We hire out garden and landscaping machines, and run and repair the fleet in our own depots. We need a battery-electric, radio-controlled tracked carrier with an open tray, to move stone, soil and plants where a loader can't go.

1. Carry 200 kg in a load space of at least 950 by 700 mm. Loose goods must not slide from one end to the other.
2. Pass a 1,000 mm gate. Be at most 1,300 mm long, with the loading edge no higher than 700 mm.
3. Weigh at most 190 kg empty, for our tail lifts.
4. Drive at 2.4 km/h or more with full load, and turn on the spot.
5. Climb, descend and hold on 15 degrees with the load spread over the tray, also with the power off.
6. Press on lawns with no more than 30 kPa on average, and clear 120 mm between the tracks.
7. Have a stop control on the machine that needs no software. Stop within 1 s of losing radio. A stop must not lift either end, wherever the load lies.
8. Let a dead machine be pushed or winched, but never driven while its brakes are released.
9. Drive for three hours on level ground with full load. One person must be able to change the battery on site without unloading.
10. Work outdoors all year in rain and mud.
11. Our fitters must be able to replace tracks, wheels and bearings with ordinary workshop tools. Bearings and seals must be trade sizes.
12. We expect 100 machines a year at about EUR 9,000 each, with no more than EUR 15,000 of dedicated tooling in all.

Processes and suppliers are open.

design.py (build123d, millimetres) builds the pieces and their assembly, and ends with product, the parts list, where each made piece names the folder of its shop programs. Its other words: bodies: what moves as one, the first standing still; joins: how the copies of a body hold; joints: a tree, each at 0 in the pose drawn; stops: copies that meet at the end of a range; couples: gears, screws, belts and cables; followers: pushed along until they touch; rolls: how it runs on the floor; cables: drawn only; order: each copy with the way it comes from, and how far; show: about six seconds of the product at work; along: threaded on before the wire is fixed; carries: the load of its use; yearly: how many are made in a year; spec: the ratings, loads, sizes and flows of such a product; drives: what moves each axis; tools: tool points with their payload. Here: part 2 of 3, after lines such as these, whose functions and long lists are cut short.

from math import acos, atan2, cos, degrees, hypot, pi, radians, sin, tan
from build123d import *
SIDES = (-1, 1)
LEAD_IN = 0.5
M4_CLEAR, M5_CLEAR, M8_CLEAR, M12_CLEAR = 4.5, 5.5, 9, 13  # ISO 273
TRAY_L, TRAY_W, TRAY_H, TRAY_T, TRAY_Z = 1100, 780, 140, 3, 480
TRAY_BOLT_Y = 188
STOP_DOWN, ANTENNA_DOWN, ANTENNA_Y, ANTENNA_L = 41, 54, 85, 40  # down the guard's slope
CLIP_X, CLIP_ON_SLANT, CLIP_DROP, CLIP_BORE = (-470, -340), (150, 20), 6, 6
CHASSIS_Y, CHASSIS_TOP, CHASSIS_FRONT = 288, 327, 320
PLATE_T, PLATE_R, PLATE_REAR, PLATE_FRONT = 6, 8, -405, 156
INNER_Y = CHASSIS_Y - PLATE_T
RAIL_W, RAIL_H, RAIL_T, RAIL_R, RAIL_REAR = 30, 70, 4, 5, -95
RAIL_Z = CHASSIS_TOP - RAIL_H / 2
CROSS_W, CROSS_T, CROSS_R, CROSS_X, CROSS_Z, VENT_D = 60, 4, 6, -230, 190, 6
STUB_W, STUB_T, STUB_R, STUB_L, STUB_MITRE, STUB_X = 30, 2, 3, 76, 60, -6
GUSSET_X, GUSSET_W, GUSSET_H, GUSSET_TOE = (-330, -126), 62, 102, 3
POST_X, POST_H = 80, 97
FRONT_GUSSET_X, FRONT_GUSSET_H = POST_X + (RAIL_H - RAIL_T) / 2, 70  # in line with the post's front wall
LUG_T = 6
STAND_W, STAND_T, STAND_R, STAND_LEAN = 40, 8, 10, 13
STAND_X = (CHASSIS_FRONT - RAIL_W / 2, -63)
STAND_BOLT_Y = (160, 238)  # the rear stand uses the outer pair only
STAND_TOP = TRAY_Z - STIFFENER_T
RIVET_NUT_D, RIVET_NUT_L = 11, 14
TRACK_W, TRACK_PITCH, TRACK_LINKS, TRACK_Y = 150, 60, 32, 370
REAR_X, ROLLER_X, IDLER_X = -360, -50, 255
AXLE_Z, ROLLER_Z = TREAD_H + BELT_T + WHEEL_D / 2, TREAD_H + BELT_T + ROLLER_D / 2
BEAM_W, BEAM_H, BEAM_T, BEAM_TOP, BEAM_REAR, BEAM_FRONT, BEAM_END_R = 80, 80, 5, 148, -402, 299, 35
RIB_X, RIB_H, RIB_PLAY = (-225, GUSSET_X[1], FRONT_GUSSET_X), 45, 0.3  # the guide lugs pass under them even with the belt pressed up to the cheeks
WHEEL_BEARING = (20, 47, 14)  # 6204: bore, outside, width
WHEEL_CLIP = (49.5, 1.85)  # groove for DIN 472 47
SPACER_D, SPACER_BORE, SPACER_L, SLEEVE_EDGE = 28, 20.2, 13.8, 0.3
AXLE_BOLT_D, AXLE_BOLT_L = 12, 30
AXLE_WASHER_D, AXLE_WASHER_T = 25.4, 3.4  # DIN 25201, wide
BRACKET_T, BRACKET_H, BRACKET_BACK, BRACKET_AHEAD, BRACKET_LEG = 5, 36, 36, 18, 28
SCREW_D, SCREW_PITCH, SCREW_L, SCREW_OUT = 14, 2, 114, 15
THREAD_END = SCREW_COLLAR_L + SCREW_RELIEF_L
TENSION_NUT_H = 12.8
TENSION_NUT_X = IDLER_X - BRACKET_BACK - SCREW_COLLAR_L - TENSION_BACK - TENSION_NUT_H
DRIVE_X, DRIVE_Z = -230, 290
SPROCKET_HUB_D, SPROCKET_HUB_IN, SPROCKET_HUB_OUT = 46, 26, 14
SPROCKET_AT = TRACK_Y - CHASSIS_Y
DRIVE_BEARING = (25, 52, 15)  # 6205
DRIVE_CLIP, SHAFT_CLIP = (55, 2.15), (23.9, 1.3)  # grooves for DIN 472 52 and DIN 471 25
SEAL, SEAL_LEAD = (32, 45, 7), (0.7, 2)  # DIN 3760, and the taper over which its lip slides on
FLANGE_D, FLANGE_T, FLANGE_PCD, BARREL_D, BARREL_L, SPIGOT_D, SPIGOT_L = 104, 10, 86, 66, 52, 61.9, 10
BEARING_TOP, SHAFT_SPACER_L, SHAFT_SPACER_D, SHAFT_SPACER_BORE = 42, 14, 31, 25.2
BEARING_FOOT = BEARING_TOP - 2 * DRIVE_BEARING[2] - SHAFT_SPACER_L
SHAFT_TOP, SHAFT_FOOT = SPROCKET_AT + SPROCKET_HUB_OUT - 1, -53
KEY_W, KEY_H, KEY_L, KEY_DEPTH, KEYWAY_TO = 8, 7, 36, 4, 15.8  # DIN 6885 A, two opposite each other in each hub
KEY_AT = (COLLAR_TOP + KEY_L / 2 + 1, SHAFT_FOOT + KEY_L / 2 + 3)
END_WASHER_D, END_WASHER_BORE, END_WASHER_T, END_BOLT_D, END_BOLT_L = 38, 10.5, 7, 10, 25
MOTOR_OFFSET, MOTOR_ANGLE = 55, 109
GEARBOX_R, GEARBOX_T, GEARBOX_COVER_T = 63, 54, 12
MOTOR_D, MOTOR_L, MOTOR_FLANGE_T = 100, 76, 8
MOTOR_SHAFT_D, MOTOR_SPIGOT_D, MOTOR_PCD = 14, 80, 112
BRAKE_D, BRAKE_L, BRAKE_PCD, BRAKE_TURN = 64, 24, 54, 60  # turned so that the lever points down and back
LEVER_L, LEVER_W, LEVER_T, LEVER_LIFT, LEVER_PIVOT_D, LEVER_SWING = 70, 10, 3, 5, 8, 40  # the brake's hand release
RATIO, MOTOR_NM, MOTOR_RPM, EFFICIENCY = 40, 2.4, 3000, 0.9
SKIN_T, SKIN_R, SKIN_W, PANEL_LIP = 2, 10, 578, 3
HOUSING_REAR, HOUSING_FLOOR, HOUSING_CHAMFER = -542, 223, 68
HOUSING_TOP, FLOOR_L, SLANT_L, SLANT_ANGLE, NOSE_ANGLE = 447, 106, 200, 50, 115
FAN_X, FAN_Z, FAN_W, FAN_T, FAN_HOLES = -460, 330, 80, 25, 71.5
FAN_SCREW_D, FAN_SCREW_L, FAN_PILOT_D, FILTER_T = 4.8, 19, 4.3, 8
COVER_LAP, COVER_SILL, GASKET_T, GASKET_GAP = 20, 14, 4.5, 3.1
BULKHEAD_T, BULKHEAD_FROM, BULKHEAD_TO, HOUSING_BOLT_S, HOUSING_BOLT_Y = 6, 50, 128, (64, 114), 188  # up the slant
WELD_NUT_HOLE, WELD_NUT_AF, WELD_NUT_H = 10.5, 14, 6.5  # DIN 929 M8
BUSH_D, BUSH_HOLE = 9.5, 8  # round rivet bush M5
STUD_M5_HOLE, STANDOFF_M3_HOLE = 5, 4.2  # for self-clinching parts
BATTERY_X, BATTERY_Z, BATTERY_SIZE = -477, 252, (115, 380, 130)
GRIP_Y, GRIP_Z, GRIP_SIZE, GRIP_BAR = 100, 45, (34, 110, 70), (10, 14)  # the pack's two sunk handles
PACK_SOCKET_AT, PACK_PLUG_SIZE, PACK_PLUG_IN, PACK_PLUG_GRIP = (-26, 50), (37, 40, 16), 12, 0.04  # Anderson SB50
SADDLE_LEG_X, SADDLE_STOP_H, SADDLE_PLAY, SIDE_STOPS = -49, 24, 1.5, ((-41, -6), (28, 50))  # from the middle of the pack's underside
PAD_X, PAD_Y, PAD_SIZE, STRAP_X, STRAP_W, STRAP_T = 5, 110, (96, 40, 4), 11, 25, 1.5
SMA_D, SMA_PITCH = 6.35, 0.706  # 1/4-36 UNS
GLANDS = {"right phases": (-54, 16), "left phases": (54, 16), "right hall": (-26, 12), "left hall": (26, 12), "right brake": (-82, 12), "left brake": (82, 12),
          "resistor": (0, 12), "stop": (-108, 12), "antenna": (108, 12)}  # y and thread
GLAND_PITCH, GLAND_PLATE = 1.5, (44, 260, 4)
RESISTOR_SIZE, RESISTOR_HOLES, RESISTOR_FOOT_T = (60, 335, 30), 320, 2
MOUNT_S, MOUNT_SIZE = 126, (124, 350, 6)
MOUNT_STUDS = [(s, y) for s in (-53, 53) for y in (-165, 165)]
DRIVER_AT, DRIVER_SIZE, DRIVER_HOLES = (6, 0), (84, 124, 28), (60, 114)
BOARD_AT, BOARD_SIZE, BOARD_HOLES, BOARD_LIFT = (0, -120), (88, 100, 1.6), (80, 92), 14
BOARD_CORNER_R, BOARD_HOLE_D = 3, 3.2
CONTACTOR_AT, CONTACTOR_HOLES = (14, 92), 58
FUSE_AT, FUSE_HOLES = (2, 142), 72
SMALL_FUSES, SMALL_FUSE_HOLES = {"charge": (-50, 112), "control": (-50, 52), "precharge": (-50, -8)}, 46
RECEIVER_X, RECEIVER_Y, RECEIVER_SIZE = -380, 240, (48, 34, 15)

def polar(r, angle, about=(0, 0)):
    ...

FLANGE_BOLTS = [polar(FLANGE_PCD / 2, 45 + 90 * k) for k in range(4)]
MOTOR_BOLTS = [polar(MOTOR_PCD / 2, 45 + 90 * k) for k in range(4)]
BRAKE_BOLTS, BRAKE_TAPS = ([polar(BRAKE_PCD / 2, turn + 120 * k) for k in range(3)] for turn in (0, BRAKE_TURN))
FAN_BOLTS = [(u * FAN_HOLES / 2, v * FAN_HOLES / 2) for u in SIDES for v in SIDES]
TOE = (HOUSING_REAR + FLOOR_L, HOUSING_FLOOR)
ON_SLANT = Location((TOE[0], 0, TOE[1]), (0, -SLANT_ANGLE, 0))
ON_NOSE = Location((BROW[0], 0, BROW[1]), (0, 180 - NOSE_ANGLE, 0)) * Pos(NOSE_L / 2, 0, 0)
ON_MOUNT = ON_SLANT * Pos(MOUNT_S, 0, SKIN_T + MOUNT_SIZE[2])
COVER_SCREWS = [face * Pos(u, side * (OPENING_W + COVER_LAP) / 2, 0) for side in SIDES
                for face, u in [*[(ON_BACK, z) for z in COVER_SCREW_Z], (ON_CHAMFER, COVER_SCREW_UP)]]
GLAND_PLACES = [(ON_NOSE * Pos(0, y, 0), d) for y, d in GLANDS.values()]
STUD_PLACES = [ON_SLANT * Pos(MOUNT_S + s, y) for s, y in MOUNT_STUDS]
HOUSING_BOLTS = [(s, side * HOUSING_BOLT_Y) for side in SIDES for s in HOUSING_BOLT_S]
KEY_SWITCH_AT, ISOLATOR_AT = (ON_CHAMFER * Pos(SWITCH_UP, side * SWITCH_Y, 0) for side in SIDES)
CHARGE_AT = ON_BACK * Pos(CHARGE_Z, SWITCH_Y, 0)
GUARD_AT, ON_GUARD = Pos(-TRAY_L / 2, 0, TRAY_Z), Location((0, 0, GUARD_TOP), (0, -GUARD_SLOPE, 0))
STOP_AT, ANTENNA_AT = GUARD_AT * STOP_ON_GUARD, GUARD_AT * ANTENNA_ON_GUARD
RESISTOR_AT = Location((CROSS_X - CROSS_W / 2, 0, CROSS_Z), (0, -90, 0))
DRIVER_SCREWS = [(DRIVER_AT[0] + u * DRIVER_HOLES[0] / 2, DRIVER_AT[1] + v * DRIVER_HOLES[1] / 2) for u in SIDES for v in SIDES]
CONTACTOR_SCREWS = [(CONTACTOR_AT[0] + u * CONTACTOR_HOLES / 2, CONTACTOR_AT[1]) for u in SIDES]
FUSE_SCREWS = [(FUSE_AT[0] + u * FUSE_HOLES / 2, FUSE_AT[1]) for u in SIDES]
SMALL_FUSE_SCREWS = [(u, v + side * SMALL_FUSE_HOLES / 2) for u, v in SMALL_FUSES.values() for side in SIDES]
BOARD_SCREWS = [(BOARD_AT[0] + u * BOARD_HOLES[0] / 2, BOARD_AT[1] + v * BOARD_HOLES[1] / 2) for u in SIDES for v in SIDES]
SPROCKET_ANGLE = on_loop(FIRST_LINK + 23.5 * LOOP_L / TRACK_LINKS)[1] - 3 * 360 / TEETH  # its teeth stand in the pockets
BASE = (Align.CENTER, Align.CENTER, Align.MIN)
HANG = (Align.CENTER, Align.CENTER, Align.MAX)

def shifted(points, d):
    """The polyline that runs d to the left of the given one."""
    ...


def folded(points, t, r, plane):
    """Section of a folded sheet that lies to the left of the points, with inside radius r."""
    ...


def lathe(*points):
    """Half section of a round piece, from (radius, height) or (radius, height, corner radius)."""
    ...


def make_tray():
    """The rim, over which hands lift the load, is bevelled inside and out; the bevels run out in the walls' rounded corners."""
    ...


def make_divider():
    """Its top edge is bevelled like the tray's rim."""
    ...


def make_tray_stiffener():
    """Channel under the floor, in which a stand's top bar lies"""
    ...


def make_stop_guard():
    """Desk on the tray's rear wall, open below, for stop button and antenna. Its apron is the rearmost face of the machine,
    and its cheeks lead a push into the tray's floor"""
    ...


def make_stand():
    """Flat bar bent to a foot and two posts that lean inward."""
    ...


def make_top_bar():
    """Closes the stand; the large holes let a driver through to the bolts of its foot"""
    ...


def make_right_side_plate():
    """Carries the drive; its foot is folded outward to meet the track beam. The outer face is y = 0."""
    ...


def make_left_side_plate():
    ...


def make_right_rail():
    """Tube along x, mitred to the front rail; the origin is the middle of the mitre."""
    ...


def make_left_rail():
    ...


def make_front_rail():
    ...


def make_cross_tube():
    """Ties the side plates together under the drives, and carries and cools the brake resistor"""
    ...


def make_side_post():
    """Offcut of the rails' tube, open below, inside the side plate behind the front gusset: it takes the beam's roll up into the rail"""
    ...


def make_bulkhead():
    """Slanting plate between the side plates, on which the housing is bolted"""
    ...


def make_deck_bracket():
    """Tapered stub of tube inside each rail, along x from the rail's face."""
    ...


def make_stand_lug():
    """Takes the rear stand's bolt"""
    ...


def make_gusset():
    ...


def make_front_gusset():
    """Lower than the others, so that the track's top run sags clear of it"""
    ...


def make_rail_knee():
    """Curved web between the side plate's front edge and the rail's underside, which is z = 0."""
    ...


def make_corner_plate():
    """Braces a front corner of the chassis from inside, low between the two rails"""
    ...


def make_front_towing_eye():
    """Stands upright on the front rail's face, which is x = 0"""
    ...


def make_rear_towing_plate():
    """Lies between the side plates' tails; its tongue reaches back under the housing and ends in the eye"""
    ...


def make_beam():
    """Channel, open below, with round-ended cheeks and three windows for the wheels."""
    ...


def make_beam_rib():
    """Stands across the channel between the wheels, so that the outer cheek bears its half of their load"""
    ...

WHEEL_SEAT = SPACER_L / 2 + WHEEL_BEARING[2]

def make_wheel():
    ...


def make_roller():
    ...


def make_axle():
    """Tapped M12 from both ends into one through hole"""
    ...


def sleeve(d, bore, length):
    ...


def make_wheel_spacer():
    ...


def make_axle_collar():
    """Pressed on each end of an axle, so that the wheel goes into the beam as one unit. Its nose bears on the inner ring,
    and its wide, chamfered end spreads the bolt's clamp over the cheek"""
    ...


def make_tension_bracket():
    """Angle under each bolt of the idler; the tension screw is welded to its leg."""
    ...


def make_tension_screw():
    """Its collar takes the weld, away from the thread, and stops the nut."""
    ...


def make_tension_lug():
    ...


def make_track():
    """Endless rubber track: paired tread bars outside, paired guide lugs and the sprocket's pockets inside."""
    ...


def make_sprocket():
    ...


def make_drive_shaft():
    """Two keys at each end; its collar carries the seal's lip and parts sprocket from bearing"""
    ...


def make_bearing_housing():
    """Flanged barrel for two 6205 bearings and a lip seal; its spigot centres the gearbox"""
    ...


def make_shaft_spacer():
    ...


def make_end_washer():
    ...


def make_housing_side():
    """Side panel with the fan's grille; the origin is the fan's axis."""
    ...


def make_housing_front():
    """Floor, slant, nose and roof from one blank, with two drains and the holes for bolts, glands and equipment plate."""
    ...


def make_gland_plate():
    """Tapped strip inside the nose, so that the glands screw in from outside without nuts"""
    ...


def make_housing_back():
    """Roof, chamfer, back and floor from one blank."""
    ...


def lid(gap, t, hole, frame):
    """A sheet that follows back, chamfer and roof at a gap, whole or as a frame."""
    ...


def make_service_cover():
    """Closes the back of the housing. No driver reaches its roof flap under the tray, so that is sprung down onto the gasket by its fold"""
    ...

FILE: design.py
def make_cover_gasket():
    """Four strips of foam tape round the opening, drawn as one; the cover squeezes them until it seats on the bushes"""
    return lid(0, GASKET_T, BUSH_D, True)


DECK = -PAD_SIZE[2]
SADDLE_HALF = BATTERY_SIZE[1] / 2 + SADDLE_PLAY


def make_battery_saddle():
    """Cradle with a front stop and four side stops. It stands on a leg behind, and its front fold lies on the slant;
    the origin is the middle of the pack's underside"""
    slant = radians(SLANT_ANGLE)
    stop = TOE[0] + ((BATTERY_Z + DECK + SKIN_T - TOE[1]) * cos(slant) - 3 * SKIN_T) / sin(slant) + SKIN_T - BATTERY_X
    section = [(stop, SADDLE_STOP_H), (stop, DECK), (SADDLE_LEG_X, DECK), (SADDLE_LEG_X, HOUSING_FLOOR + SKIN_T - BATTERY_Z)]
    sides = [(SADDLE_HALF, SADDLE_STOP_H), (SADDLE_HALF, DECK), (-SADDLE_HALF, DECK), (-SADDLE_HALF, SADDLE_STOP_H)]
    with BuildPart() as saddle:
        extrude(folded(section, SKIN_T, SKIN_T, Plane.XZ), SADDLE_HALF - SKIN_T, both=True)
        for rear, front in SIDE_STOPS:
            extrude(folded(sides, SKIN_T, SKIN_T, Plane.YZ.offset(rear)), front - rear, dir=(1, 0, 0))
        fillet([e for e in saddle.edges().group_by(Axis.Z)[-1] if abs(e.length - SKIN_T) < 0.01], 4)
    return saddle.part


def make_battery_pad():
    """Rubber between saddle and battery"""
    with BuildPart() as pad:
        with BuildSketch():
            RectangleRounded(*PAD_SIZE[:2], 4)
        extrude(amount=PAD_SIZE[2])
    return pad.part


MOUNT_TAPS = DRIVER_SCREWS + CONTACTOR_SCREWS + FUSE_SCREWS + SMALL_FUSE_SCREWS


def make_equipment_plate():
    """Aluminium plate that carries the electrics and leads the driver's heat into the steel"""
    with BuildPart() as plate:
        with BuildSketch():
            RectangleRounded(*MOUNT_SIZE[:2], 5)
            for places, d in ((MOUNT_TAPS, 4), (MOUNT_STUDS, M5_CLEAR), (BOARD_SCREWS, STANDOFF_M3_HOLE)):
                with Locations(*places):
                    Circle(d / 2, mode=Mode.SUBTRACT)
        extrude(amount=-MOUNT_SIZE[2])
    return plate.part


def make_control_board():
    """12 V and 5 V supplies, precharge, radio watchdog and the outputs for contactor, brakes and fans"""
    with BuildPart() as board:
        with BuildSketch():
            RectangleRounded(*BOARD_SIZE[:2], BOARD_CORNER_R)
            with GridLocations(*BOARD_HOLES, 2, 2):
                Circle(BOARD_HOLE_D / 2, mode=Mode.SUBTRACT)
        extrude(amount=BOARD_SIZE[2])
    return board.part


# ---------------------------------------------------------------- bought: fasteners, bearings and seals

def hexagon(af, low, high):
    """Hexagon with chamfered corners, as on a bolt's head or a nut."""
    corner = af / 2 / cos(radians(30))
    edge = (corner - af / 2) * 0.8
    with BuildPart() as prism:
        with BuildSketch(Plane.XY.offset(low)):
            RegularPolygon(af / 2, 6, major_radius=False)
        extrude(amount=high - low)
        revolve(lathe((0, low), (af / 2 - 0.1, low), (corner + 0.1, low + edge), (corner + 0.1, high - edge), (af / 2 - 0.1, high), (0, high)), Axis.Z, mode=Mode.INTERSECT)
    return prism.part


def shank(d, length):
    tip = min(0.6, 0.12 * d)
    return [(0, -length), (d / 2 - tip, -length), (d / 2, tip - length), (d / 2, 0)]


def hex_bolt(d, length, af, head):
    with BuildPart() as bolt:
        revolve(lathe(*shank(d, length), (0, 0)), Axis.Z)
        add(hexagon(af, 0, head))
    return bolt.part


def round_screw(d, length, head_d, head_h, edge, key):
    """Cap, button or pan head, with a socket of that key size."""
    with BuildPart() as screw:
        revolve(lathe(*shank(d, length), (head_d / 2, 0), (head_d / 2, head_h, edge), (0, head_h)), Axis.Z)
        with BuildSketch(Plane.XY.offset(head_h)):
            RegularPolygon(key / 2, 6, major_radius=False)
        extrude(amount=-head_h * 0.55, mode=Mode.SUBTRACT)
    return screw.part


def make_fan_screw():
    with BuildPart() as screw:
        revolve(lathe((0, -FAN_SCREW_L), (0.5, -FAN_SCREW_L), (FAN_SCREW_D / 2, 3.8 - FAN_SCREW_L), (FAN_SCREW_D / 2, 0), (4.55, 0), (4.55, 4, 2), (0, 4)), Axis.Z)
        with Locations((0, 0, 4)):
            with PolarLocations(0, 2, angular_range=180):
                Box(4.6, 1, 2, align=HANG, mode=Mode.SUBTRACT)
    return screw.part


def nut(d, af, height, collar=0):
    with BuildPart() as body:
        add(hexagon(af, 0, height))
        if collar:
            with Locations((0, 0, height)):
                Cone(af * 0.47, af * 0.4, collar, align=BASE)
        Hole(d / 2)
    return body.part


def ring(d, bore, height, low=0):
    with BuildPart() as body:
        revolve(lathe((bore / 2, low), (d / 2, low), (d / 2, low + height), (bore / 2, low + height)), Axis.Z)
    return body.part


def bearing_rings(bore, d, width):
    return ring(bore + 8.6, bore, width), sleeve(d, bore + 9.2, width)


def circlip(d, bore, t, lugs_at):
    """Open ring, with two eyes for the pliers on the circle lugs_at."""
    with BuildPart() as clip:
        with BuildSketch():
            Circle(d / 2)
            Circle(bore / 2, mode=Mode.SUBTRACT)
            with PolarLocations(lugs_at / 2, 2, -16, 32, endpoint=True):
                Circle(2.6)
                Circle(1, mode=Mode.SUBTRACT)
            Polygon((0, 0), polar(d, -5), polar(d, 5), align=None, mode=Mode.SUBTRACT)
        extrude(amount=t)
    return clip.part


def make_lip_seal():
    lip, seat, width = SEAL[0] / 2, SEAL[1] / 2, SEAL[2]
    with BuildPart() as seal:
        revolve(lathe((seat, 0), (seat, width), (lip + 0.5, width), (lip + 0.5, width - 3), (lip - 0.2, 2), (lip + 0.8, 0.5), (lip + 2.2, 0.5),
                      (lip + 2.2, width - 2), (seat - 1.5, width - 2), (seat - 1.5, 0)), Axis.Z)
    return seal.part


def make_key():
    with BuildPart() as key:
        with BuildSketch(Plane.YZ):
            SlotOverall(KEY_L - 0.1, KEY_W - 0.01, rotation=90)
        extrude(amount=KEY_H)
    return key.part


def make_rivet_bush():
    with BuildPart() as bush:
        revolve(lathe((2.5, -SKIN_T), (BUSH_HOLE / 2, -SKIN_T), (BUSH_HOLE / 2, 0), (BUSH_D / 2, 0), (BUSH_D / 2, GASKET_GAP), (2.5, GASKET_GAP)), Axis.Z)
    return bush.part


def make_plate_stud():
    with BuildPart() as stud:
        Cylinder(STUD_M5_HOLE / 2, 16, align=BASE)
        chamfer(stud.edges().sort_by(Axis.Z)[-1], 0.6)
    return stud.part


def gland(d, af, cap_d, height, bore):
    with BuildPart() as body:
        revolve(lathe((bore / 2, -8), (d / 2, -8), (d / 2, 0), (af * 0.4, 0), (af * 0.4, 5.5), (cap_d / 2, 5.5), (cap_d / 2, height - 6), (af * 0.4, height), (bore / 2, height)), Axis.Z)
        with BuildSketch():
            RegularPolygon(af / 2, 6, major_radius=False)
            Circle(bore / 2, mode=Mode.SUBTRACT)
        extrude(amount=3.5)
    return body.part


# ---------------------------------------------------------------- bought: gearbox, motor and brake
# The gearbox's z runs inward from the side plate, and its x from the output to the motor.

OUTPUT_D, OUTPUT_WHEEL_R, OUTPUT_WHEEL_W, INPUT_D = 40, 43, 18, 22


def gear_case(r):
    with BuildSketch() as outline:
        SlotCenterPoint((MOTOR_OFFSET / 2, 0), (MOTOR_OFFSET, 0), 2 * r)
    return outline.sketch


def make_gearbox_flange():
    """Bare aluminium half of the gear case, with the recess for the bearing housing's spigot."""
    with BuildPart() as cover:
        extrude(gear_case(GEARBOX_R), GEARBOX_COVER_T)
        chamfer(cover.edges().group_by(Axis.Z)[0], 1)
        with Locations(*FLANGE_BOLTS):
            Cylinder(8, 21.9, align=BASE)
            Cylinder(4, 19, align=BASE, mode=Mode.SUBTRACT)
        Cylinder(62 / 2, SPIGOT_L - PLATE_T + LEAD_IN, align=BASE, mode=Mode.SUBTRACT)
        Cylinder(OUTPUT_D / 2 + 0.05, GEARBOX_COVER_T, align=BASE, mode=Mode.SUBTRACT)
    return cover.part


def make_gearbox_case():
    with BuildPart() as case:
        with Locations((0, 0, GEARBOX_COVER_T)):
            add(gear_case(GEARBOX_R - 6))
        extrude(amount=GEARBOX_T - GEARBOX_COVER_T)
        with Locations((MOTOR_OFFSET, 0, GEARBOX_COVER_T)):
            with Locations(*MOTOR_BOLTS):
                Cylinder(7, GEARBOX_T - GEARBOX_COVER_T, align=BASE)
        with Locations((0, 0, GEARBOX_COVER_T)):
            Cylinder(GEARBOX_R - 10, 10, align=BASE, mode=Mode.SUBTRACT)
            Cylinder(OUTPUT_WHEEL_R + 1, OUTPUT_WHEEL_W + 10.5, align=BASE, mode=Mode.SUBTRACT)
            Cylinder(OUTPUT_D / 2 + 0.05, GEARBOX_T - GEARBOX_COVER_T - 4.9, align=BASE, mode=Mode.SUBTRACT)
        with Locations((MOTOR_OFFSET, 0, GEARBOX_T)):
            Cylinder(MOTOR_SPIGOT_D / 2, 3.2, align=HANG, mode=Mode.SUBTRACT)
            Cylinder(INPUT_D / 2 + 0.05, 32, align=HANG, mode=Mode.SUBTRACT)
            with Locations(*MOTOR_BOLTS):
                Cylinder(2.5, 12, align=HANG, mode=Mode.SUBTRACT)
    return case.part


def make_gearbox_output():
    """Hollow shaft, 25 H7 with two keyways, and its wheel."""
    bore, end = DRIVE_BEARING[0] / 2, -SHAFT_FOOT - PLATE_T + 1
    with BuildPart() as output:
        revolve(lathe((bore + LEAD_IN, 5), (OUTPUT_D / 2, 5), (OUTPUT_D / 2, 22), (OUTPUT_WHEEL_R, 22), (OUTPUT_WHEEL_R, 22 + OUTPUT_WHEEL_W), (OUTPUT_D / 2, 22 + OUTPUT_WHEEL_W),
                      (OUTPUT_D / 2, end + 1), (0, end + 1), (0, end), (bore, end), (bore, 5 + LEAD_IN)), Axis.Z)
        Box(2 * KEYWAY_TO, KEY_W, end, align=BASE, mode=Mode.SUBTRACT)
    return output.part


def make_gearbox_input():
    """Hollow pinion shaft, 14 H7 with a 5 mm keyway; z = 0 is the motor's face."""
    with BuildPart() as pinion:
        add(ring(INPUT_D, MOTOR_SHAFT_D, 27, -31.9))
        with Locations((0, 0, -18)):
            Box(9.3, 5, 30, align=(Align.MIN, Align.CENTER, Align.CENTER), mode=Mode.SUBTRACT)
    return pinion.part


TERMINAL_BOX_END = 38
PHASE_SOCKET, HALL_SOCKET = (MOTOR_D / 2 + 20, 17, TERMINAL_BOX_END + 34), (MOTOR_D / 2 + 20, -20, TERMINAL_BOX_END + 26)  # where the cables leave their plugs
BRAKE_SOCKET = (16, 0, BRAKE_L + 20)


def make_motor():
    """Case and stator, with four ears in front and on top the keyed sockets for phases and Hall sensors, drawn with their plugs in."""
    r = MOTOR_D / 2
    with BuildPart() as motor:
        revolve(lathe((7.55, -3), (MOTOR_SPIGOT_D / 2 - 0.55, -3), (MOTOR_SPIGOT_D / 2 - 0.05, -2.5), (MOTOR_SPIGOT_D / 2 - 0.05, 0), (r, 0), (r, 14), (r - 1, 14), (r - 1, 15), (r, 15),
                      (r, MOTOR_L - 15), (r - 1, MOTOR_L - 15), (r - 1, MOTOR_L - 14), (r, MOTOR_L - 14), (r, MOTOR_L, 5), (7.55, MOTOR_L),
                      (7.55, MOTOR_L - 13), (28.5, MOTOR_L - 13), (28.5, 11), (7.55, 11)), Axis.Z)
        with BuildSketch():
            with PolarLocations(MOTOR_PCD / 2 - 6, 4, 45):
                SlotCenterToCenter(12, 14)
            with Locations(*MOTOR_BOLTS):
                Circle(M5_CLEAR / 2, mode=Mode.SUBTRACT)
        extrude(amount=MOTOR_FLANGE_T)
        with Locations((r - 10, 0, TERMINAL_BOX_END)):
            Box(43, 58, 22, align=(Align.MIN, Align.CENTER, Align.MAX))
        for place, d in ((PHASE_SOCKET, 22), (HALL_SOCKET, 14)):
            with Locations(place):
                Cylinder(d / 2, place[2] - TERMINAL_BOX_END, align=HANG)
        with Locations(*[(x, y, MOTOR_L) for x, y in BRAKE_TAPS]):
            Cylinder(2, 9, align=HANG, mode=Mode.SUBTRACT)
    return motor.part


def make_motor_rotor():
    """Magnet drum on its shaft: keyed in front, with a flat for the brake behind."""
    tail = MOTOR_L + 12
    with BuildPart() as rotor:
        revolve(lathe((0, -30), (6.4, -30), (MOTOR_SHAFT_D / 2 - 0.01, -29.4), (MOTOR_SHAFT_D / 2 - 0.01, -3), (7.5, -3), (7.5, 11.1), (28, 11.1), (28, MOTOR_L - 13.1),
                      (7.5, MOTOR_L - 13.1), (7.5, MOTOR_L), (4.99, MOTOR_L), (4.99, tail - LEAD_IN), (4.5, tail), (0, tail)), Axis.Z)
        with Locations((0, 0, -17)):
            Box(9, 4.99, 20, align=(Align.MIN, Align.CENTER, Align.CENTER))
        with Locations((3.99, 0, MOTOR_L)):
            Box(3, 12, 14, align=(Align.MIN, Align.CENTER, Align.MIN), mode=Mode.SUBTRACT)
    return rotor.part


def make_brake():
    """Magnet, springs and armature in their cover, with the plug, and the pivot and stops of the hand release; z = 0 is the motor's tail."""
    pivot, lever, pin_r, pin_at = LEVER_PIVOT_D / 2, BRAKE_L + LEVER_LIFT, 2, 17
    aside = 90 - degrees(acos((LEVER_W / 2 + pin_r) / pin_at))
    with BuildPart() as brake:
        revolve(lathe((10.05, 0), (BRAKE_D / 2, 0), (BRAKE_D / 2, BRAKE_L, 1), (8, BRAKE_L), (8, lever), (pivot, lever), (pivot, lever + LEVER_T + 0.1), (7, lever + LEVER_T + 0.1),
                      (7, lever + LEVER_T + 2), (0, lever + LEVER_T + 2), (0, 13), (10.05, 13), (10.05, 8.1), (23, 8.1), (23, 2.9), (10.05, 2.9)), Axis.Z)
        with Locations(*BRAKE_BOLTS):
            Hole(M4_CLEAR / 2)
        with Locations(*[(*polar(pin_at, angle), BRAKE_L) for angle in (180 - aside, 180 + LEVER_SWING + aside)]):
            Cylinder(pin_r, LEVER_LIFT + LEVER_T, align=BASE)
        with Locations(BRAKE_SOCKET):
            Cylinder(4.5, BRAKE_SOCKET[2] - BRAKE_L, align=HANG)
    return brake.part


def make_brake_lever():
    """Swung over, its cam lifts the armature and latches, so that the machine can be pushed or winched without power.
    The cam also opens the interlock contact inside the brake's cover."""
    with BuildPart() as lever:
        with BuildSketch():
            SlotCenterPoint((-LEVER_L / 2, 0), (0, 0), LEVER_W)
            with Locations((0, 0), (-LEVER_L, 0)):
                Circle(8)
            Circle(LEVER_PIVOT_D / 2 + 0.02, mode=Mode.SUBTRACT)
        extrude(amount=LEVER_T)
    return lever.part


def make_brake_disc():
    with BuildPart() as disc:
        revolve(lathe((0, 0.5), (10, 0.5), (10, 3), (22, 3), (22, 8), (10, 8), (10, 12), (0, 12)), Axis.Z)
        with BuildSketch():
            Circle(5)
            split(bisect_by=Plane.YZ.offset(4), keep=Keep.BOTTOM)
        extrude(amount=BRAKE_L, mode=Mode.SUBTRACT)
    return disc.part


# ---------------------------------------------------------------- bought: electrics

DRIVER_TERMINALS = {"plus": (-24, 16), "minus": (-24, -8), "signal": (-2, -14)}
# Angled plugs, whose cables leave toward the glands: where each ends, and its length, width and height
DRIVER_PLUGS = {"right phases": ((22, -38), (36, 22, 26)), "left phases": ((22, 38), (36, 22, 26)),
                "right hall": ((38, -19), (18, 9, 16)), "left hall": ((38, 19), (18, 9, 16)), "resistor": ((38, 0), (18, 11, 16))}
DRIVER_TOP, CONTACTOR_TOP, FUSE_TOP = DRIVER_SIZE[2] + 8, 58, 28
PLUG_TONGUE = (PACK_PLUG_SIZE[0] - 5, PACK_PLUG_IN, PACK_PLUG_SIZE[2] - 5)
FROM_FACE, TO_FACE = (Align.CENTER, Align.MIN, Align.CENTER), (Align.CENTER, Align.MAX, Align.CENTER)
PACK_SOCKET = Pos(*PACK_SOCKET_AT, BATTERY_SIZE[2] + PACK_PLUG_SIZE[2] / 2)


def make_battery():
    """Two sunk bar handles low in its rear face, rounded corners that lead it in, and a touch-proof socket on top."""
    with BuildPart() as pack:
        Box(*BATTERY_SIZE, align=BASE)
        fillet(pack.edges().filter_by(Axis.Z), 8)
        with Locations(*[(-BATTERY_SIZE[0] / 2, side * GRIP_Y, GRIP_Z) for side in SIDES]):
            Box(*GRIP_SIZE, align=(Align.MIN, Align.CENTER, Align.CENTER), mode=Mode.SUBTRACT)
            Box(GRIP_BAR[0], GRIP_SIZE[1], GRIP_BAR[1], align=(Align.MIN, Align.CENTER, Align.CENTER))
        with Locations(PACK_SOCKET):
            Box(*PACK_PLUG_SIZE, align=TO_FACE)
            Box(*PLUG_TONGUE, align=TO_FACE, mode=Mode.SUBTRACT)
    return pack.part


def make_battery_plug():
    with BuildPart() as body:
        Box(*PACK_PLUG_SIZE, align=FROM_FACE)
        chamfer(body.edges().filter_by(Axis.Y), 1.5)
        Box(*PLUG_TONGUE[:2], PLUG_TONGUE[2] + PACK_PLUG_GRIP, align=TO_FACE)
    return body.part


def make_battery_strap():
    """Webbing round the pack's ends and under the saddle, with a cam buckle on top. It stays in the housing,
    and the pack slides through its slackened loop; z = 0 is the pack's underside."""
    half, high, under = BATTERY_SIZE[1] / 2, BATTERY_SIZE[2], DECK - SKIN_T
    loop = [(half, under), (half, high), (-half, high), (-half, under)]
    with BuildPart() as strap:
        with BuildSketch(Plane.YZ):
            Polygon(*shifted([loop[-1], *loop, loop[0]], -STRAP_T)[1:-1], align=None)
            Polygon(*loop, align=None, mode=Mode.SUBTRACT)
        extrude(amount=STRAP_W / 2, both=True)
        with Locations((0, -60, high + STRAP_T)):
            Box(STRAP_W + 6, 36, 8, align=BASE)
    return strap.part


def make_driver():
    """Drawn with its keyed plugs in."""
    length, width, height = DRIVER_SIZE
    with BuildPart() as driver:
        Box(length, width, 3, align=BASE)
        Box(length, width - 22, height, align=BASE)
        chamfer(driver.edges().group_by(Axis.Z)[-1], 2)
        with GridLocations(*DRIVER_HOLES, 2, 2):
            Hole(M4_CLEAR / 2)
        with Locations(DRIVER_TERMINALS["plus"], DRIVER_TERMINALS["minus"]):
            Cylinder(3, DRIVER_TOP + 4, align=BASE)
        with Locations(DRIVER_TERMINALS["signal"]):
            Box(8, 14, DRIVER_TOP, align=BASE)
        for end, size in DRIVER_PLUGS.values():
            with Locations((*end, height)):
                Box(*size, align=(Align.MAX, Align.CENTER, Align.MIN))
    return driver.part


def make_resistor():
    """Potted in an aluminium case, with a foot at each end."""
    width, length, height = RESISTOR_SIZE
    with BuildPart() as resistor:
        Box(width, length - 35, height, align=BASE)
        chamfer(resistor.edges().filter_by(Axis.Y).group_by(Axis.Z)[-1], 8)
        Box(width - 20, length, RESISTOR_FOOT_T, align=BASE)
        with GridLocations(0, RESISTOR_HOLES, 1, 2):
            Hole(M5_CLEAR / 2)
    return resistor.part


def make_contactor():
    with BuildPart() as contactor:
        with BuildSketch():
            SlotCenterToCenter(CONTACTOR_HOLES, 14)
            with GridLocations(CONTACTOR_HOLES, 0, 2, 1):
                Circle(M4_CLEAR / 2, mode=Mode.SUBTRACT)
        extrude(amount=3)
        Cylinder(20, CONTACTOR_TOP - 12, align=BASE)
        with GridLocations(22, 0, 2, 1):
            Cylinder(3, CONTACTOR_TOP, align=BASE)
        with Locations((0, -12)):
            Box(8, 6, CONTACTOR_TOP - 8, align=BASE)
    return contactor.part

def make_fuse():
    """Strip fuse on the two studs of its holder."""
    with BuildPart() as holder:
        Box(FUSE_HOLES + 12, 22, 3, align=BASE)
        Box(FUSE_HOLES - 18, 22, 14, align=BASE)
        Box(40, 11, 15, align=BASE)
        Box(15, 12, 20, align=BASE)
        with GridLocations(30, 0, 2, 1):
            Cylinder(2.5, FUSE_TOP, align=BASE)
        with GridLocations(FUSE_HOLES, 0, 2, 1):
            Hole(M4_CLEAR / 2)
    return holder.part


SMALL_FUSE_TOP = 18


def make_small_fuse():
    """Blade fuse in its holder, with a tab on each side of it."""
    with BuildPart() as holder:
        Box(14, SMALL_FUSE_HOLES + 10, 3, align=BASE)
        Box(14, SMALL_FUSE_HOLES - 12, 12, align=BASE)
        Box(4, 11, SMALL_FUSE_TOP + 2, align=BASE)
        with GridLocations(0, 24, 1, 2):
            Box(6.3, 0.8, SMALL_FUSE_TOP, align=BASE)
        with GridLocations(0, SMALL_FUSE_HOLES, 1, 2):
            Hole(M4_CLEAR / 2)
    return holder.part


def make_fan():
    with BuildPart() as fan:
        with BuildSketch():
            RectangleRounded(FAN_W, FAN_W, 4)
            Circle(FAN_W / 2 - 2, mode=Mode.SUBTRACT)
            with Locations(*FAN_BOLTS):
                Circle(FAN_PILOT_D / 2, mode=Mode.SUBTRACT)
            Circle(16)
        extrude(amount=FAN_T)
        with Locations((0, 0, FAN_T - 1.5)):
            with PolarLocations(27, 4):
                Box(25, 4, 3)
        with PolarLocations(25, 7):
            with Locations(Location((0, 0, 11), (40, 0, 0))):
                Box(21, 20, 1.2)
    return fan.part


def make_fan_filter():
    """Frame between grille and fan."""
    with BuildPart() as frame:
        with BuildSketch():
            RectangleRounded(FAN_W, FAN_W, 4)
            Circle(FAN_W / 2 - 1.5, mode=Mode.SUBTRACT)
            with Locations(*FAN_BOLTS):
                Circle(M5_CLEAR / 2, mode=Mode.SUBTRACT)
        extrude(amount=FILTER_T)
    return frame.part


def make_filter_mat():
    with BuildPart() as mat:
        Cylinder(FAN_W / 2 - 1.5, FILTER_T, align=BASE)
    return mat.part


STOP_DEPTH, SWITCH_DEPTH, ISOLATOR_DEPTH, KEY_OUT = 34, 28, 35, 34


def make_stop_button():
    """A 22 mm barrel with its terminal block behind the panel, and the mushroom in front."""
    with BuildPart() as button:
        revolve(lathe((0, 6 - STOP_DEPTH), (10.5, 6 - STOP_DEPTH), (11, 6.5 - STOP_DEPTH), (11, 0), (14.5, 0), (14.5, 10), (9, 10), (9, 17), (20, 17), (20, 30, 7), (0, 31)), Axis.Z)
        with Locations((0, 0, -STOP_DEPTH)):
            Box(12, 7, 6, align=BASE)
    return button.part


def panel_part():
    """A 22 mm barrel that goes in from behind the panel, with its nut in front; z = 0 is the panel's inner face."""
    with BuildPart() as part:
        revolve(lathe((0, 6 - SWITCH_DEPTH), (14, 6 - SWITCH_DEPTH, 1), (14, 0), (11, 0), (11, 8.5), (10.5, 9), (0, 9)), Axis.Z)
        with Locations((0, 0, -SWITCH_DEPTH)):
            Box(12, 7, 6, align=BASE)
    return part.part


def make_key_switch():
    with BuildPart() as switch:
        add(panel_part())
        with BuildSketch(Plane.XZ):
            with Locations((0, KEY_OUT - 10)):
                Circle(10)
            Rectangle(7, 16, align=(Align.CENTER, Align.MIN))
        extrude(amount=1.2, both=True)
    return switch.part


def make_charge_socket():
    """Drawn with its flush cap on."""
    return panel_part()


def make_isolator():
    """Goes in from behind the panel; z = 0 is the panel's inner face."""
    with BuildPart() as isolator:
        revolve(lathe((0, -24), (21, -24, 3), (21, 0), (11, 0), (11, 14), (6, 14), (6, 18), (0, 18)), Axis.Z)
        with Locations((0, 0, 18)):
            Box(20, 6, 16, align=BASE)
        with GridLocations(22, 0, 2, 1):
            Cylinder(3, ISOLATOR_DEPTH, align=HANG)
    return isolator.part


def make_antenna():
    with BuildPart() as antenna:
        revolve(lathe((0, -10), (SMA_D / 2, -10), (SMA_D / 2, 0), (5.5, 0), (5.5, 14), (4, 18), (3.5, ANTENNA_L, 2), (0, ANTENNA_L)), Axis.Z)
    return antenna.part


def make_cable_clip():
    with BuildPart() as clip:
        Box(20, 20, 2, align=HANG)
        Box(8, CLIP_BORE + 4, CLIP_DROP + CLIP_BORE / 2 + 2, align=HANG)
        with Locations(Location((0, 0, -CLIP_DROP), (0, 90, 0))):
            Cylinder(CLIP_BORE / 2, 20, mode=Mode.SUBTRACT)
    return clip.part


def make_receiver():
    with BuildPart() as receiver:
        Box(*RECEIVER_SIZE, align=HANG)
        chamfer(receiver.edges().group_by(Axis.Z)[0], 1.5)
    return receiver.part


# ---------------------------------------------------------------- places

def outward(side, x, y, z, angle=0):
    """Frame at y from the middle on that side, with z pointing out and x turned up from forward by angle."""
    return Plane((x, side * y, z), x_dir=(cos(radians(angle)), 0, sin(radians(angle))), z_dir=(0, side, 0)).location


FLIP = Rot(180, 0, 0)
RIGHT_LEFT = dict(zip(SIDES, ("right", "left")))
# Axles 1 to 6: rear, idler, middle, each right and left
AXLES = [outward(side, x, TRACK_Y, z) for x, z in ((REAR_X, AXLE_Z), (IDLER_X, AXLE_Z), (ROLLER_X, ROLLER_Z)) for side in SIDES]
AXLE_ENDS = [place * turn * Pos(0, 0, BEAM_W / 2 + (BRACKET_T if k in (2, 3) else 0)) for k, place in enumerate(AXLES) for turn in (Pos(), FLIP)]
DRIVES = [outward(side, DRIVE_X, CHASSIS_Y, DRIVE_Z, MOTOR_ANGLE) for side in SIDES]
SHAFTS = [outward(side, DRIVE_X, CHASSIS_Y, DRIVE_Z, SPROCKET_ANGLE) for side in SIDES]
GEARBOXES = [place * FLIP * Pos(0, 0, PLATE_T) for place in DRIVES]
MOTORS = [place * Pos(MOTOR_OFFSET, 0, GEARBOX_T) for place in GEARBOXES]
BRAKES = [place * Pos(0, 0, MOTOR_L) * Rot(0, 0, -side * BRAKE_TURN) for side, place in zip(SIDES, MOTORS)]
FANS = [outward(side, FAN_X, SKIN_W / 2, FAN_Z) * FLIP for side in SIDES]
# Tensioners 1 to 4: right outer, right inner, left outer, left inner; each with its screw's y and the way in which its cheek faces
TENSIONERS = [(side * TRACK_Y + facing * (BEAM_W / 2 + SCREW_OUT), facing) for side in SIDES for facing in (side, -side)]
KEY_PLACES = [place * Rot(0, 0, turn) * Pos(DRIVE_BEARING[0] / 2 - KEY_DEPTH, 0, z) for place in SHAFTS for z in KEY_AT for turn in (0, 180)]
ALONG_X = Rot(0, 90, 0)
FRONT_STAND_BOLTS = [(STAND_X[0], side * y, CHASSIS_TOP) for y in STAND_BOLT_Y for side in SIDES]
REAR_STAND_BOLTS = [(STAND_X[1], side * STAND_BOLT_Y[1], CHASSIS_TOP) for side in SIDES]
TRAY_BOLTS = [(x, side * TRAY_BOLT_Y, TRAY_Z + TRAY_T) for x in STAND_X for side in SIDES]
M8_WASHER_T = 1.6
BEHIND, UNDER_GUARD = Pos(0, 0, -SKIN_T), Pos(0, 0, -TRAY_T) * FLIP
CLIP_PLACES = [*[Pos(x, GLANDS[name][0], TRAY_Z) for name in ("stop", "antenna") for x in CLIP_X], ON_SLANT * Pos(CLIP_ON_SLANT)]
PACK_AT = Pos(BATTERY_X, 0, BATTERY_Z)
BOARD_PLACE = ON_MOUNT * Pos(*BOARD_AT, BOARD_LIFT - MOUNT_SIZE[2])

if __name__ == "__main__":
    stand, top_bar, stiffener, stub, stand_lug, gusset, beam = make_stand(), make_top_bar(), make_tray_stiffener(), make_deck_bracket(), make_stand_lug(), make_gusset(), make_beam()
    front_gusset, knee, rib, corner_plate, post, collar = make_front_gusset(), make_rail_knee(), make_beam_rib(), make_corner_plate(), make_side_post(), make_axle_collar()
    track, big_wheel, roller, axle, spacer = make_track(), make_wheel(), make_roller(), make_axle(), make_wheel_spacer()
    bracket, screw, tension_lug, tension_nut = make_tension_bracket(), make_tension_screw(), make_tension_lug(), nut(SCREW_D, 21, TENSION_NUT_H)
    sprocket, shaft, barrel, shaft_spacer, end_washer, key, seal = make_sprocket(), make_drive_shaft(), make_bearing_housing(), make_shaft_spacer(), make_end_washer(), make_key(), make_lip_seal()
    gear_flange, gear_body, gear_output, gear_input = make_gearbox_flange(), make_gearbox_case(), make_gearbox_output(), make_gearbox_input()
    motor, rotor, brake, brake_disc, lever = make_motor(), make_motor_rotor(), make_brake(), make_brake_disc(), make_brake_lever()
    panel, fan, fan_filter, mat, pad, small_fuse, cable_clip = make_housing_side(), make_fan(), make_fan_filter(), make_filter_mat(), make_battery_pad(), make_small_fuse(), make_cable_clip()
    (wheel_inner, wheel_outer), (drive_inner, drive_outer) = bearing_rings(*WHEEL_BEARING), bearing_rings(*DRIVE_BEARING)
    wheel_clip, drive_clip, shaft_clip = circlip(WHEEL_CLIP[0], 42, 1.75, 41), circlip(DRIVE_CLIP[0], 47, 2, 46), circlip(29.5, SHAFT_CLIP[0], 1.2, 30.5)
    axle_bolt, end_bolt, m8_bolt = hex_bolt(AXLE_BOLT_D, AXLE_BOLT_L, 18, 7.5), hex_bolt(END_BOLT_D, END_BOLT_L, 16, 6.4), hex_bolt(8, 30, 13, 5.3)
    long_m8_screw, m8_screw, motor_screw, brake_screw = round_screw(8, 30, 13, 8, 0.8, 6), round_screw(8, 20, 13, 8, 0.8, 6), round_screw(5, 16, 8.5, 5, 0.5, 4), round_screw(4, 30, 7, 4, 0.4, 3)
    fan_screw, m4_screw, board_screw, cover_screw = make_fan_screw(), round_screw(4, 8, 7, 4, 0.4, 3), round_screw(3, 6, 5.6, 2.4, 1.3, 2), round_screw(5, 8, 9.5, 2.75, 2.3, 3)
    m8_nut, m5_nut, weld_nut, panel_nut = nut(8, 13, 6.8, 2.4), nut(5, 8, 4.7, 1.8), nut(8, WELD_NUT_AF, WELD_NUT_H), nut(22, 26, 4)
    axle_washer, m8_washer = ring(AXLE_WASHER_D, M12_CLEAR, AXLE_WASHER_T), ring(16, 8.4, M8_WASHER_T)
    rivet_nut, bush, stud, standoff = ring(RIVET_NUT_D, 8, RIVET_NUT_L, -RIVET_NUT_L), make_rivet_bush(), make_plate_stud(), ring(STANDOFF_M3_HOLE, 3, BOARD_LIFT)
    large_gland, small_gland, resistor_screw = gland(16, 19, 21.2, 25, 10), gland(12, 15, 16.7, 22, 6), round_screw(5, 8, 8.5, 5, 0.5, 4)
    assembly = Compound(children=[
        Location((0, -CHASSIS_Y, 0)) * make_right_side_plate(),  # Right side plate-1
        Location((0, CHASSIS_Y, 0)) * make_left_side_plate(),  # Left side plate-1
        Location((STAND_X[0], RAIL_W / 2 - INNER_Y, RAIL_Z)) * make_right_rail(),  # Right rail-1
        Location((STAND_X[0], INNER_Y - RAIL_W / 2, RAIL_Z)) * make_left_rail(),  # Left rail-1
        Location((STAND_X[0], 0, RAIL_Z)) * make_front_rail(),  # Front rail-1
        *[Location((CHASSIS_FRONT - RAIL_W, side * (INNER_Y - RAIL_W), CHASSIS_TOP - RAIL_H + RAIL_R), 135 + 45 * side) * corner_plate for side in SIDES],  # Corner plate
        Location((CROSS_X, 0, CROSS_Z)) * make_cross_tube(),  # Cross tube-1
        Location((CHASSIS_FRONT, 0, RAIL_Z)) * make_front_towing_eye(),  # Front towing eye-1
        Location((PLATE_REAR, 0, CROSS_Z - CROSS_W / 2)) * make_rear_towing_plate(),  # Rear towing plate-1
        ON_SLANT * make_bulkhead(),  # Bulkhead-1
        *[ON_SLANT * Pos(s, y, -BULKHEAD_T) * FLIP * weld_nut for s, y in HOUSING_BOLTS],  # Housing nut
        *[Location((POST_X, side * (INNER_Y - RAIL_W / 2), CHASSIS_TOP - RAIL_H)) * post for side in SIDES],  # Side post
        *[Location((STUB_X, side * (INNER_Y - RAIL_W), CHASSIS_TOP - STUB_W / 2), -90 * side) * stub for side in SIDES],  # Deck bracket
        *[Location((STAND_X[1], side * (INNER_Y - RAIL_W), CHASSIS_TOP), -90 * side) * stand_lug for side in SIDES],  # Stand lug
        *[Location((0, side * TRACK_Y, 0)) * beam for side in SIDES],  # Beam
        *[Location((x, side * TRACK_Y, BEAM_TOP - BEAM_T)) * rib for side in SIDES for x in RIB_X],  # Beam rib
        *[Location((x, side * CHASSIS_Y, BEAM_TOP), 90 * side) * gusset for side in SIDES for x in GUSSET_X],  # Gusset
        *[Location((FRONT_GUSSET_X, side * CHASSIS_Y, BEAM_TOP), 90 * side) * front_gusset for side in SIDES],  # Front gusset
        *[Location((PLATE_FRONT, side * (INNER_Y - PLATE_T / 2), CHASSIS_TOP - RAIL_H)) * knee for side in SIDES],  # Rail knee
        *[Location((TENSION_NUT_X - LUG_T / 2, y, AXLE_Z), 90 * facing) * Rot(90, 0, 0) * tension_lug for y, facing in TENSIONERS],  # Tension lug
        *[Location(at) * rivet_nut for at in FRONT_STAND_BOLTS],  # Rivet nut

        *[Location((0, side * TRACK_Y, 0)) * track for side in SIDES],  # Track
        *[place * big_wheel for place in AXLES[:4]],  # Wheel
        *[place * roller for place in AXLES[4:]],  # Roller
        *[place * Pos(0, 0, z) * wheel_outer for place in AXLES for z in (-WHEEL_SEAT, SPACER_L / 2)],  # Wheel bearing outer
        *[place * Pos(0, 0, z) * wheel_inner for place in AXLES for z in (-WHEEL_SEAT, SPACER_L / 2)],  # Wheel bearing inner
        *[place * Pos(0, 0, WHEEL_SEAT + 0.05) * wheel_clip for place in AXLES],  # Wheel circlip
        *[place * Pos(0, 0, -SPACER_L / 2) * spacer for place in AXLES],  # Wheel spacer
        *[place * turn * Pos(0, 0, WHEEL_SEAT) * collar for place in AXLES for turn in (Pos(), FLIP)],  # Axle collar
        *[place * axle for place in AXLES],  # Axle
        *[place * axle_washer for place in AXLE_ENDS],  # Axle washer
        *[place * Pos(0, 0, AXLE_WASHER_T) * axle_bolt for place in AXLE_ENDS],  # Axle bolt
        *[place * turn * Pos(0, 0, BEAM_W / 2) * bracket for place in AXLES[2:4] for turn in (Pos(), FLIP)],  # Tension bracket
        *[Location((IDLER_X - BRACKET_BACK, y, AXLE_Z), (0, -90, 0)) * screw for y, _ in TENSIONERS],  # Tension screw
        *[Location((TENSION_NUT_X, y, AXLE_Z)) * ALONG_X * tension_nut for y, _ in TENSIONERS],  # Tension nut

        *[place * barrel for place in DRIVES],  # Bearing housing
        *[place * Pos(0, 0, z) * drive_outer for place in DRIVES for z in (BEARING_TOP - DRIVE_BEARING[2], BEARING_FOOT)],  # Drive bearing outer
        *[place * Pos(0, 0, z) * drive_inner for place in DRIVES for z in (BEARING_TOP - DRIVE_BEARING[2], BEARING_FOOT)],  # Drive bearing inner
        *[place * Pos(0, 0, BEARING_FOOT + DRIVE_BEARING[2]) * shaft_spacer for place in DRIVES],  # Shaft spacer
        *[place * Pos(0, 0, BEARING_FOOT - 0.05) * FLIP * drive_clip for place in DRIVES],  # Housing circlip
        *[place * Pos(0, 0, BEARING_FOOT - 0.05) * FLIP * shaft_clip for place in DRIVES],  # Shaft circlip
        *[place * Pos(0, 0, BARREL_L - LEAD_IN - SEAL[2]) * seal for place in DRIVES],  # Lip seal
        *[place * shaft for place in SHAFTS],  # Drive shaft
        *[place * key for place in KEY_PLACES],  # Key
        *[place * Pos(0, 0, SPROCKET_AT) * sprocket for place in SHAFTS],  # Sprocket
        *[place * Pos(0, 0, SPROCKET_AT + SPROCKET_HUB_OUT) * end_washer for place in SHAFTS],  # End washer
        *[place * Pos(0, 0, SPROCKET_AT + SPROCKET_HUB_OUT + END_WASHER_T) * end_bolt for place in SHAFTS],  # Sprocket bolt
        *[place * Pos(x, y, FLANGE_T) * long_m8_screw for place in DRIVES for x, y in FLANGE_BOLTS],  # Flange screw
        *[place * gear_flange for place in GEARBOXES],  # Gearbox flange
        *[place * gear_body for place in GEARBOXES],  # Gearbox case
        *[place * FLIP * Pos(0, 0, PLATE_T) * gear_output for place in SHAFTS],  # Gearbox output
        *[place * gear_input for place in MOTORS],  # Gearbox input
        *[place * motor for place in MOTORS],  # Motor
        *[place * rotor for place in MOTORS],  # Motor rotor
        *[place * Pos(x, y, MOTOR_FLANGE_T) * motor_screw for place in MOTORS for x, y in MOTOR_BOLTS],  # Motor screw
        *[place * brake for place in BRAKES],  # Brake
        *[place * Pos(0, 0, MOTOR_L) * brake_disc for place in MOTORS],  # Brake disc
        *[place * Pos(0, 0, BRAKE_L + LEVER_LIFT + 0.05) * lever for place in BRAKES],  # Brake lever
        *[place * Pos(x, y, BRAKE_L) * brake_screw for place in BRAKES for x, y in BRAKE_BOLTS],  # Brake screw
        RESISTOR_AT * make_resistor(),  # Brake resistor-1
        *[RESISTOR_AT * Pos(0, side * RESISTOR_HOLES / 2, RESISTOR_FOOT_T) * resistor_screw for side in SIDES],  # Resistor screw

        Location((0, 0, 0)) * make_housing_front(),  # Housing front-1
        Location((0, 0, 0)) * make_housing_back(),  # Housing back-1
        *[Location((FAN_X, side * (SKIN_W + SKIN_T) / 2, FAN_Z)) * panel for side in SIDES],  # Housing side
        PACK_AT * make_battery_saddle(),  # Battery saddle-1
        ON_NOSE * BEHIND * make_gland_plate(),  # Gland plate-1
        *[place * bush for place in COVER_SCREWS],  # Rivet bush
        *[place * stud for place in STUD_PLACES],  # Plate stud
        *[ON_SLANT * Pos(s, y, SKIN_T) * m8_washer for s, y in HOUSING_BOLTS],  # Housing washer
        *[ON_SLANT * Pos(s, y, SKIN_T + M8_WASHER_T) * m8_screw for s, y in HOUSING_BOLTS],  # Housing screw
        *[place * fan_filter for place in FANS],  # Fan filter
        *[place * mat for place in FANS],  # Filter mat
        *[place * Pos(0, 0, FILTER_T) * fan for place in FANS],  # Fan
        *[place * Pos(u, v, -SKIN_T) * FLIP * fan_screw for place in FANS for u, v in FAN_BOLTS],  # Fan screw
        *[place * large_gland for place, d in GLAND_PLACES if d == 16],  # Large gland
        *[place * small_gland for place, d in GLAND_PLACES if d == 12],  # Small gland
        KEY_SWITCH_AT * BEHIND * make_key_switch(),  # Key switch-1
        ISOLATOR_AT * BEHIND * make_isolator(),  # Isolator-1
        CHARGE_AT * BEHIND * make_charge_socket(),  # Charge socket-1
        *[place * panel_nut for place in (KEY_SWITCH_AT, ISOLATOR_AT, CHARGE_AT, STOP_AT * UNDER_GUARD)],  # Panel nut
        Location((RECEIVER_X, RECEIVER_Y, HOUSING_TOP - SKIN_T)) * make_receiver(),  # Receiver-1
        ON_MOUNT * make_equipment_plate(),  # Equipment plate-1
        *[ON_MOUNT * Pos(at) * m5_nut for at in MOUNT_STUDS],  # Plate nut
        *[ON_MOUNT * Pos(*at, -MOUNT_SIZE[2]) * standoff for at in BOARD_SCREWS],  # Standoff
        BOARD_PLACE * make_control_board(),  # Control board-1
        *[ON_MOUNT * Pos(*at, BOARD_LIFT - MOUNT_SIZE[2] + BOARD_SIZE[2]) * board_screw for at in BOARD_SCREWS],  # Board screw
        ON_MOUNT * Pos(DRIVER_AT) * make_driver(),  # Motor driver-1
        ON_MOUNT * Pos(CONTACTOR_AT) * make_contactor(),  # Contactor-1
        ON_MOUNT * Pos(FUSE_AT) * make_fuse(),  # Main fuse-1
        ON_MOUNT * Pos(SMALL_FUSES["control"]) * small_fuse,  # Control fuse-1
        ON_MOUNT * Pos(SMALL_FUSES["charge"]) * small_fuse,  # Charge fuse-1
        ON_MOUNT * Pos(SMALL_FUSES["precharge"]) * small_fuse,  # Precharge fuse-1
        *[ON_MOUNT * Pos(*at, 3) * m4_screw for at in MOUNT_TAPS],  # Equipment screw
        *[PACK_AT * Pos(PAD_X, side * PAD_Y, DECK) * pad for side in SIDES],  # Battery pad
        PACK_AT * make_battery(),  # Battery-1
        PACK_AT * PACK_SOCKET * make_battery_plug(),  # Battery plug-1
        PACK_AT * Pos(STRAP_X, 0, 0) * make_battery_strap(),  # Battery strap-1
        Location((0, 0, 0)) * make_cover_gasket(),  # Cover gasket-1
        Location((0, 0, 0)) * make_service_cover(),  # Service cover-1
        *[place * Pos(0, 0, GASKET_GAP + SKIN_T) * cover_screw for place in COVER_SCREWS],  # Cover screw

        *[Location((x, 0, CHASSIS_TOP)) * stand for x in STAND_X],  # Stand
        *[Location((x, 0, STAND_TOP)) * top_bar for x in STAND_X],  # Top bar
        *[Location(at) * Pos(0, 0, STAND_T) * m8_washer for at in FRONT_STAND_BOLTS + REAR_STAND_BOLTS],  # Stand washer
        *[Location(at) * Pos(0, 0, STAND_T + M8_WASHER_T) * long_m8_screw for at in FRONT_STAND_BOLTS + REAR_STAND_BOLTS],  # Stand screw
        *[Location(at) * Pos(0, 0, -LUG_T) * FLIP * m8_nut for at in REAR_STAND_BOLTS],  # Stand nut
        Location((0, 0, TRAY_Z)) * make_tray(),  # Tray-1
        Location((0, 0, TRAY_Z + TRAY_T)) * make_divider(),  # Divider-1
        *[Location((x, 0, TRAY_Z)) * stiffener for x in STAND_X],  # Tray stiffener
        GUARD_AT * make_stop_guard(),  # Stop guard-1
        STOP_AT * make_stop_button(),  # Stop button-1
        ANTENNA_AT * make_antenna(),  # Antenna-1
        ANTENNA_AT * UNDER_GUARD * nut(SMA_D, 8, 2),  # Antenna nut-1
        *[place * cable_clip for place in CLIP_PLACES],  # Cable clip
        *[Location((x, y, z)) * m8_washer for z in (TRAY_Z + TRAY_T, STAND_TOP - STAND_T - M8_WASHER_T) for x, y, _ in TRAY_BOLTS],  # Tray washer
        *[Location(at) * Pos(0, 0, M8_WASHER_T) * m8_bolt for at in TRAY_BOLTS],  # Tray bolt
        *[Location((x, y, STAND_TOP - STAND_T - M8_WASHER_T)) * FLIP * m8_nut for x, y, _ in TRAY_BOLTS],  # Tray nut
    ])


# ---------------------------------------------------------------- product

GREEN, GREY, YELLOW_ZINC = "#505f2a paint", "#45484a paint", "#b08a48 paint"
S235, S355, DC01, C45, IRON = "mild steel S235", "structural steel S355", "steel DC01", "steel C45", "ductile iron"
GEARBOX = "spur gearbox 40:1, three stages, hollow shaft 25, 130 N m rated, 260 N m peak"
MOTOR = "brushless motor 48 V 750 W 3000 rpm with Hall sensors"
BRAKE = "power-off spring brake 48 V 12 W 2 N m with latching hand release and interlock contact 60 V 1 A"
FILTER = "fan filter 80 x 80 x 8, IP54, with washable mat"
SPROCKET_SPEED = MOTOR_RPM / RATIO * 6
SPROCKET_NM = int(MOTOR_NM * RATIO * EFFICIENCY)


def made(name, material, finish, **more):
    return {name: {"folder": name.lower().replace(" ", "_"), "material": material, "finish": finish, **more}}


def thread(male, d, pitch, low, high, at=(0, 0)):
    return {"male": male, "d": d, "pitch": pitch, "from": [*at, low], "to": [*at, high]}


def copies(name, *numbers):
    return [f"{name}-{n}" for n in numbers]


def span(name, first, last):
    return copies(name, *range(first, last + 1))


def point(place, *at):
    return [round(v, 2) for v in (place * Pos(*at)).position]


def way(place, *along):
    return [round(v, 4) for v in (place * Pos(*along)).position - place.position]


def put(names, direction=None, travel=60, **more):
    step = {"put": [names] if isinstance(names, str) else names, **more}
    return {**step, "from": list(direction), "travel": travel} if direction else step


UP, DOWN, AHEAD, BACK = (0, 0, 1), (0, 0, -1), (1, 0, 0), (-1, 0, 0)
OFF_SLANT, UNDER_SLANT = way(ON_SLANT, 0, 0, 1), way(ON_SLANT, 0, 0, -1)
BARREL_THREAD, FRONT_THREAD = [thread(True, 22, 1, 0, -16)], [thread(True, 22, 1, 0, 9)]
PIECES = {
    **made("Right side plate", S235, GREEN), **made("Left side plate", S235, GREEN),
    **made("Right rail", S355, GREEN), **made("Left rail", S355, GREEN), **made("Front rail", S355, GREEN),
    **made("Front towing eye", S235, GREEN), **made("Rear towing plate", S235, GREEN),
    **made("Corner plate", S235, GREEN), **made("Bulkhead", S235, GREEN), **made("Deck bracket", S235, GREEN), **made("Stand lug", S235, GREEN),
    **made("Cross tube", S355, GREEN, threads=[{"male": False, "d": 5, "pitch": 0.8, "from": [-CROSS_W / 2, side * RESISTOR_HOLES / 2, 0],
                                               "to": [CROSS_T - CROSS_W / 2, side * RESISTOR_HOLES / 2, 0]} for side in SIDES]),
    **made("Beam", S235, GREEN), **made("Beam rib", S235, GREEN), **made("Gusset", S235, GREEN), **made("Front gusset", S235, GREEN),
    **made("Rail knee", S235, GREEN), **made("Tension lug", S235, GREEN),
    **made("Side post", S355, GREEN), **made("Wheel", IRON, "zinc steel"), **made("Roller", IRON, "zinc steel"),
    **made("Axle", C45, "zinc steel"), **made("Wheel spacer", S235, "zinc steel"), **made("Axle collar", C45, "zinc steel"),
    **made("Tension bracket", S235, "zinc steel"),
    **made("Tension screw", S235, "zinc steel", threads=[thread(True, SCREW_D, SCREW_PITCH, SCREW_L, THREAD_END)]),
    **made("Bearing housing", S235, GREEN), **made("Drive shaft", C45, "blackened steel"), **made("Shaft spacer", S235, "steel"),
    **made("Sprocket", IRON, "black paint"), **made("End washer", S235, "black paint"),
    **made("Housing front", DC01, GREEN), **made("Housing back", DC01, GREEN), **made("Housing side", DC01, GREEN),

    **made("Battery saddle", DC01, GREEN), **made("Service cover", DC01, GREEN),
    **made("Gland plate", S235, GREEN, threads=[thread(False, d, GLAND_PITCH, 0, -GLAND_PLATE[2], (0, y)) for y, d in GLANDS.values()]),
    **made("Battery pad", "rubber EPDM", "black rubber"),
    **made("Equipment plate", "aluminium 5052-H32", "aluminium"), **made("Control board", "FR4", "green"),
    **made("Stand", S235, GREY), **made("Top bar", S235, GREY),
    **made("Tray", S235, GREEN), **made("Divider", S235, GREEN), **made("Tray stiffener", S235, GREEN), **made("Stop guard", S235, GREEN),
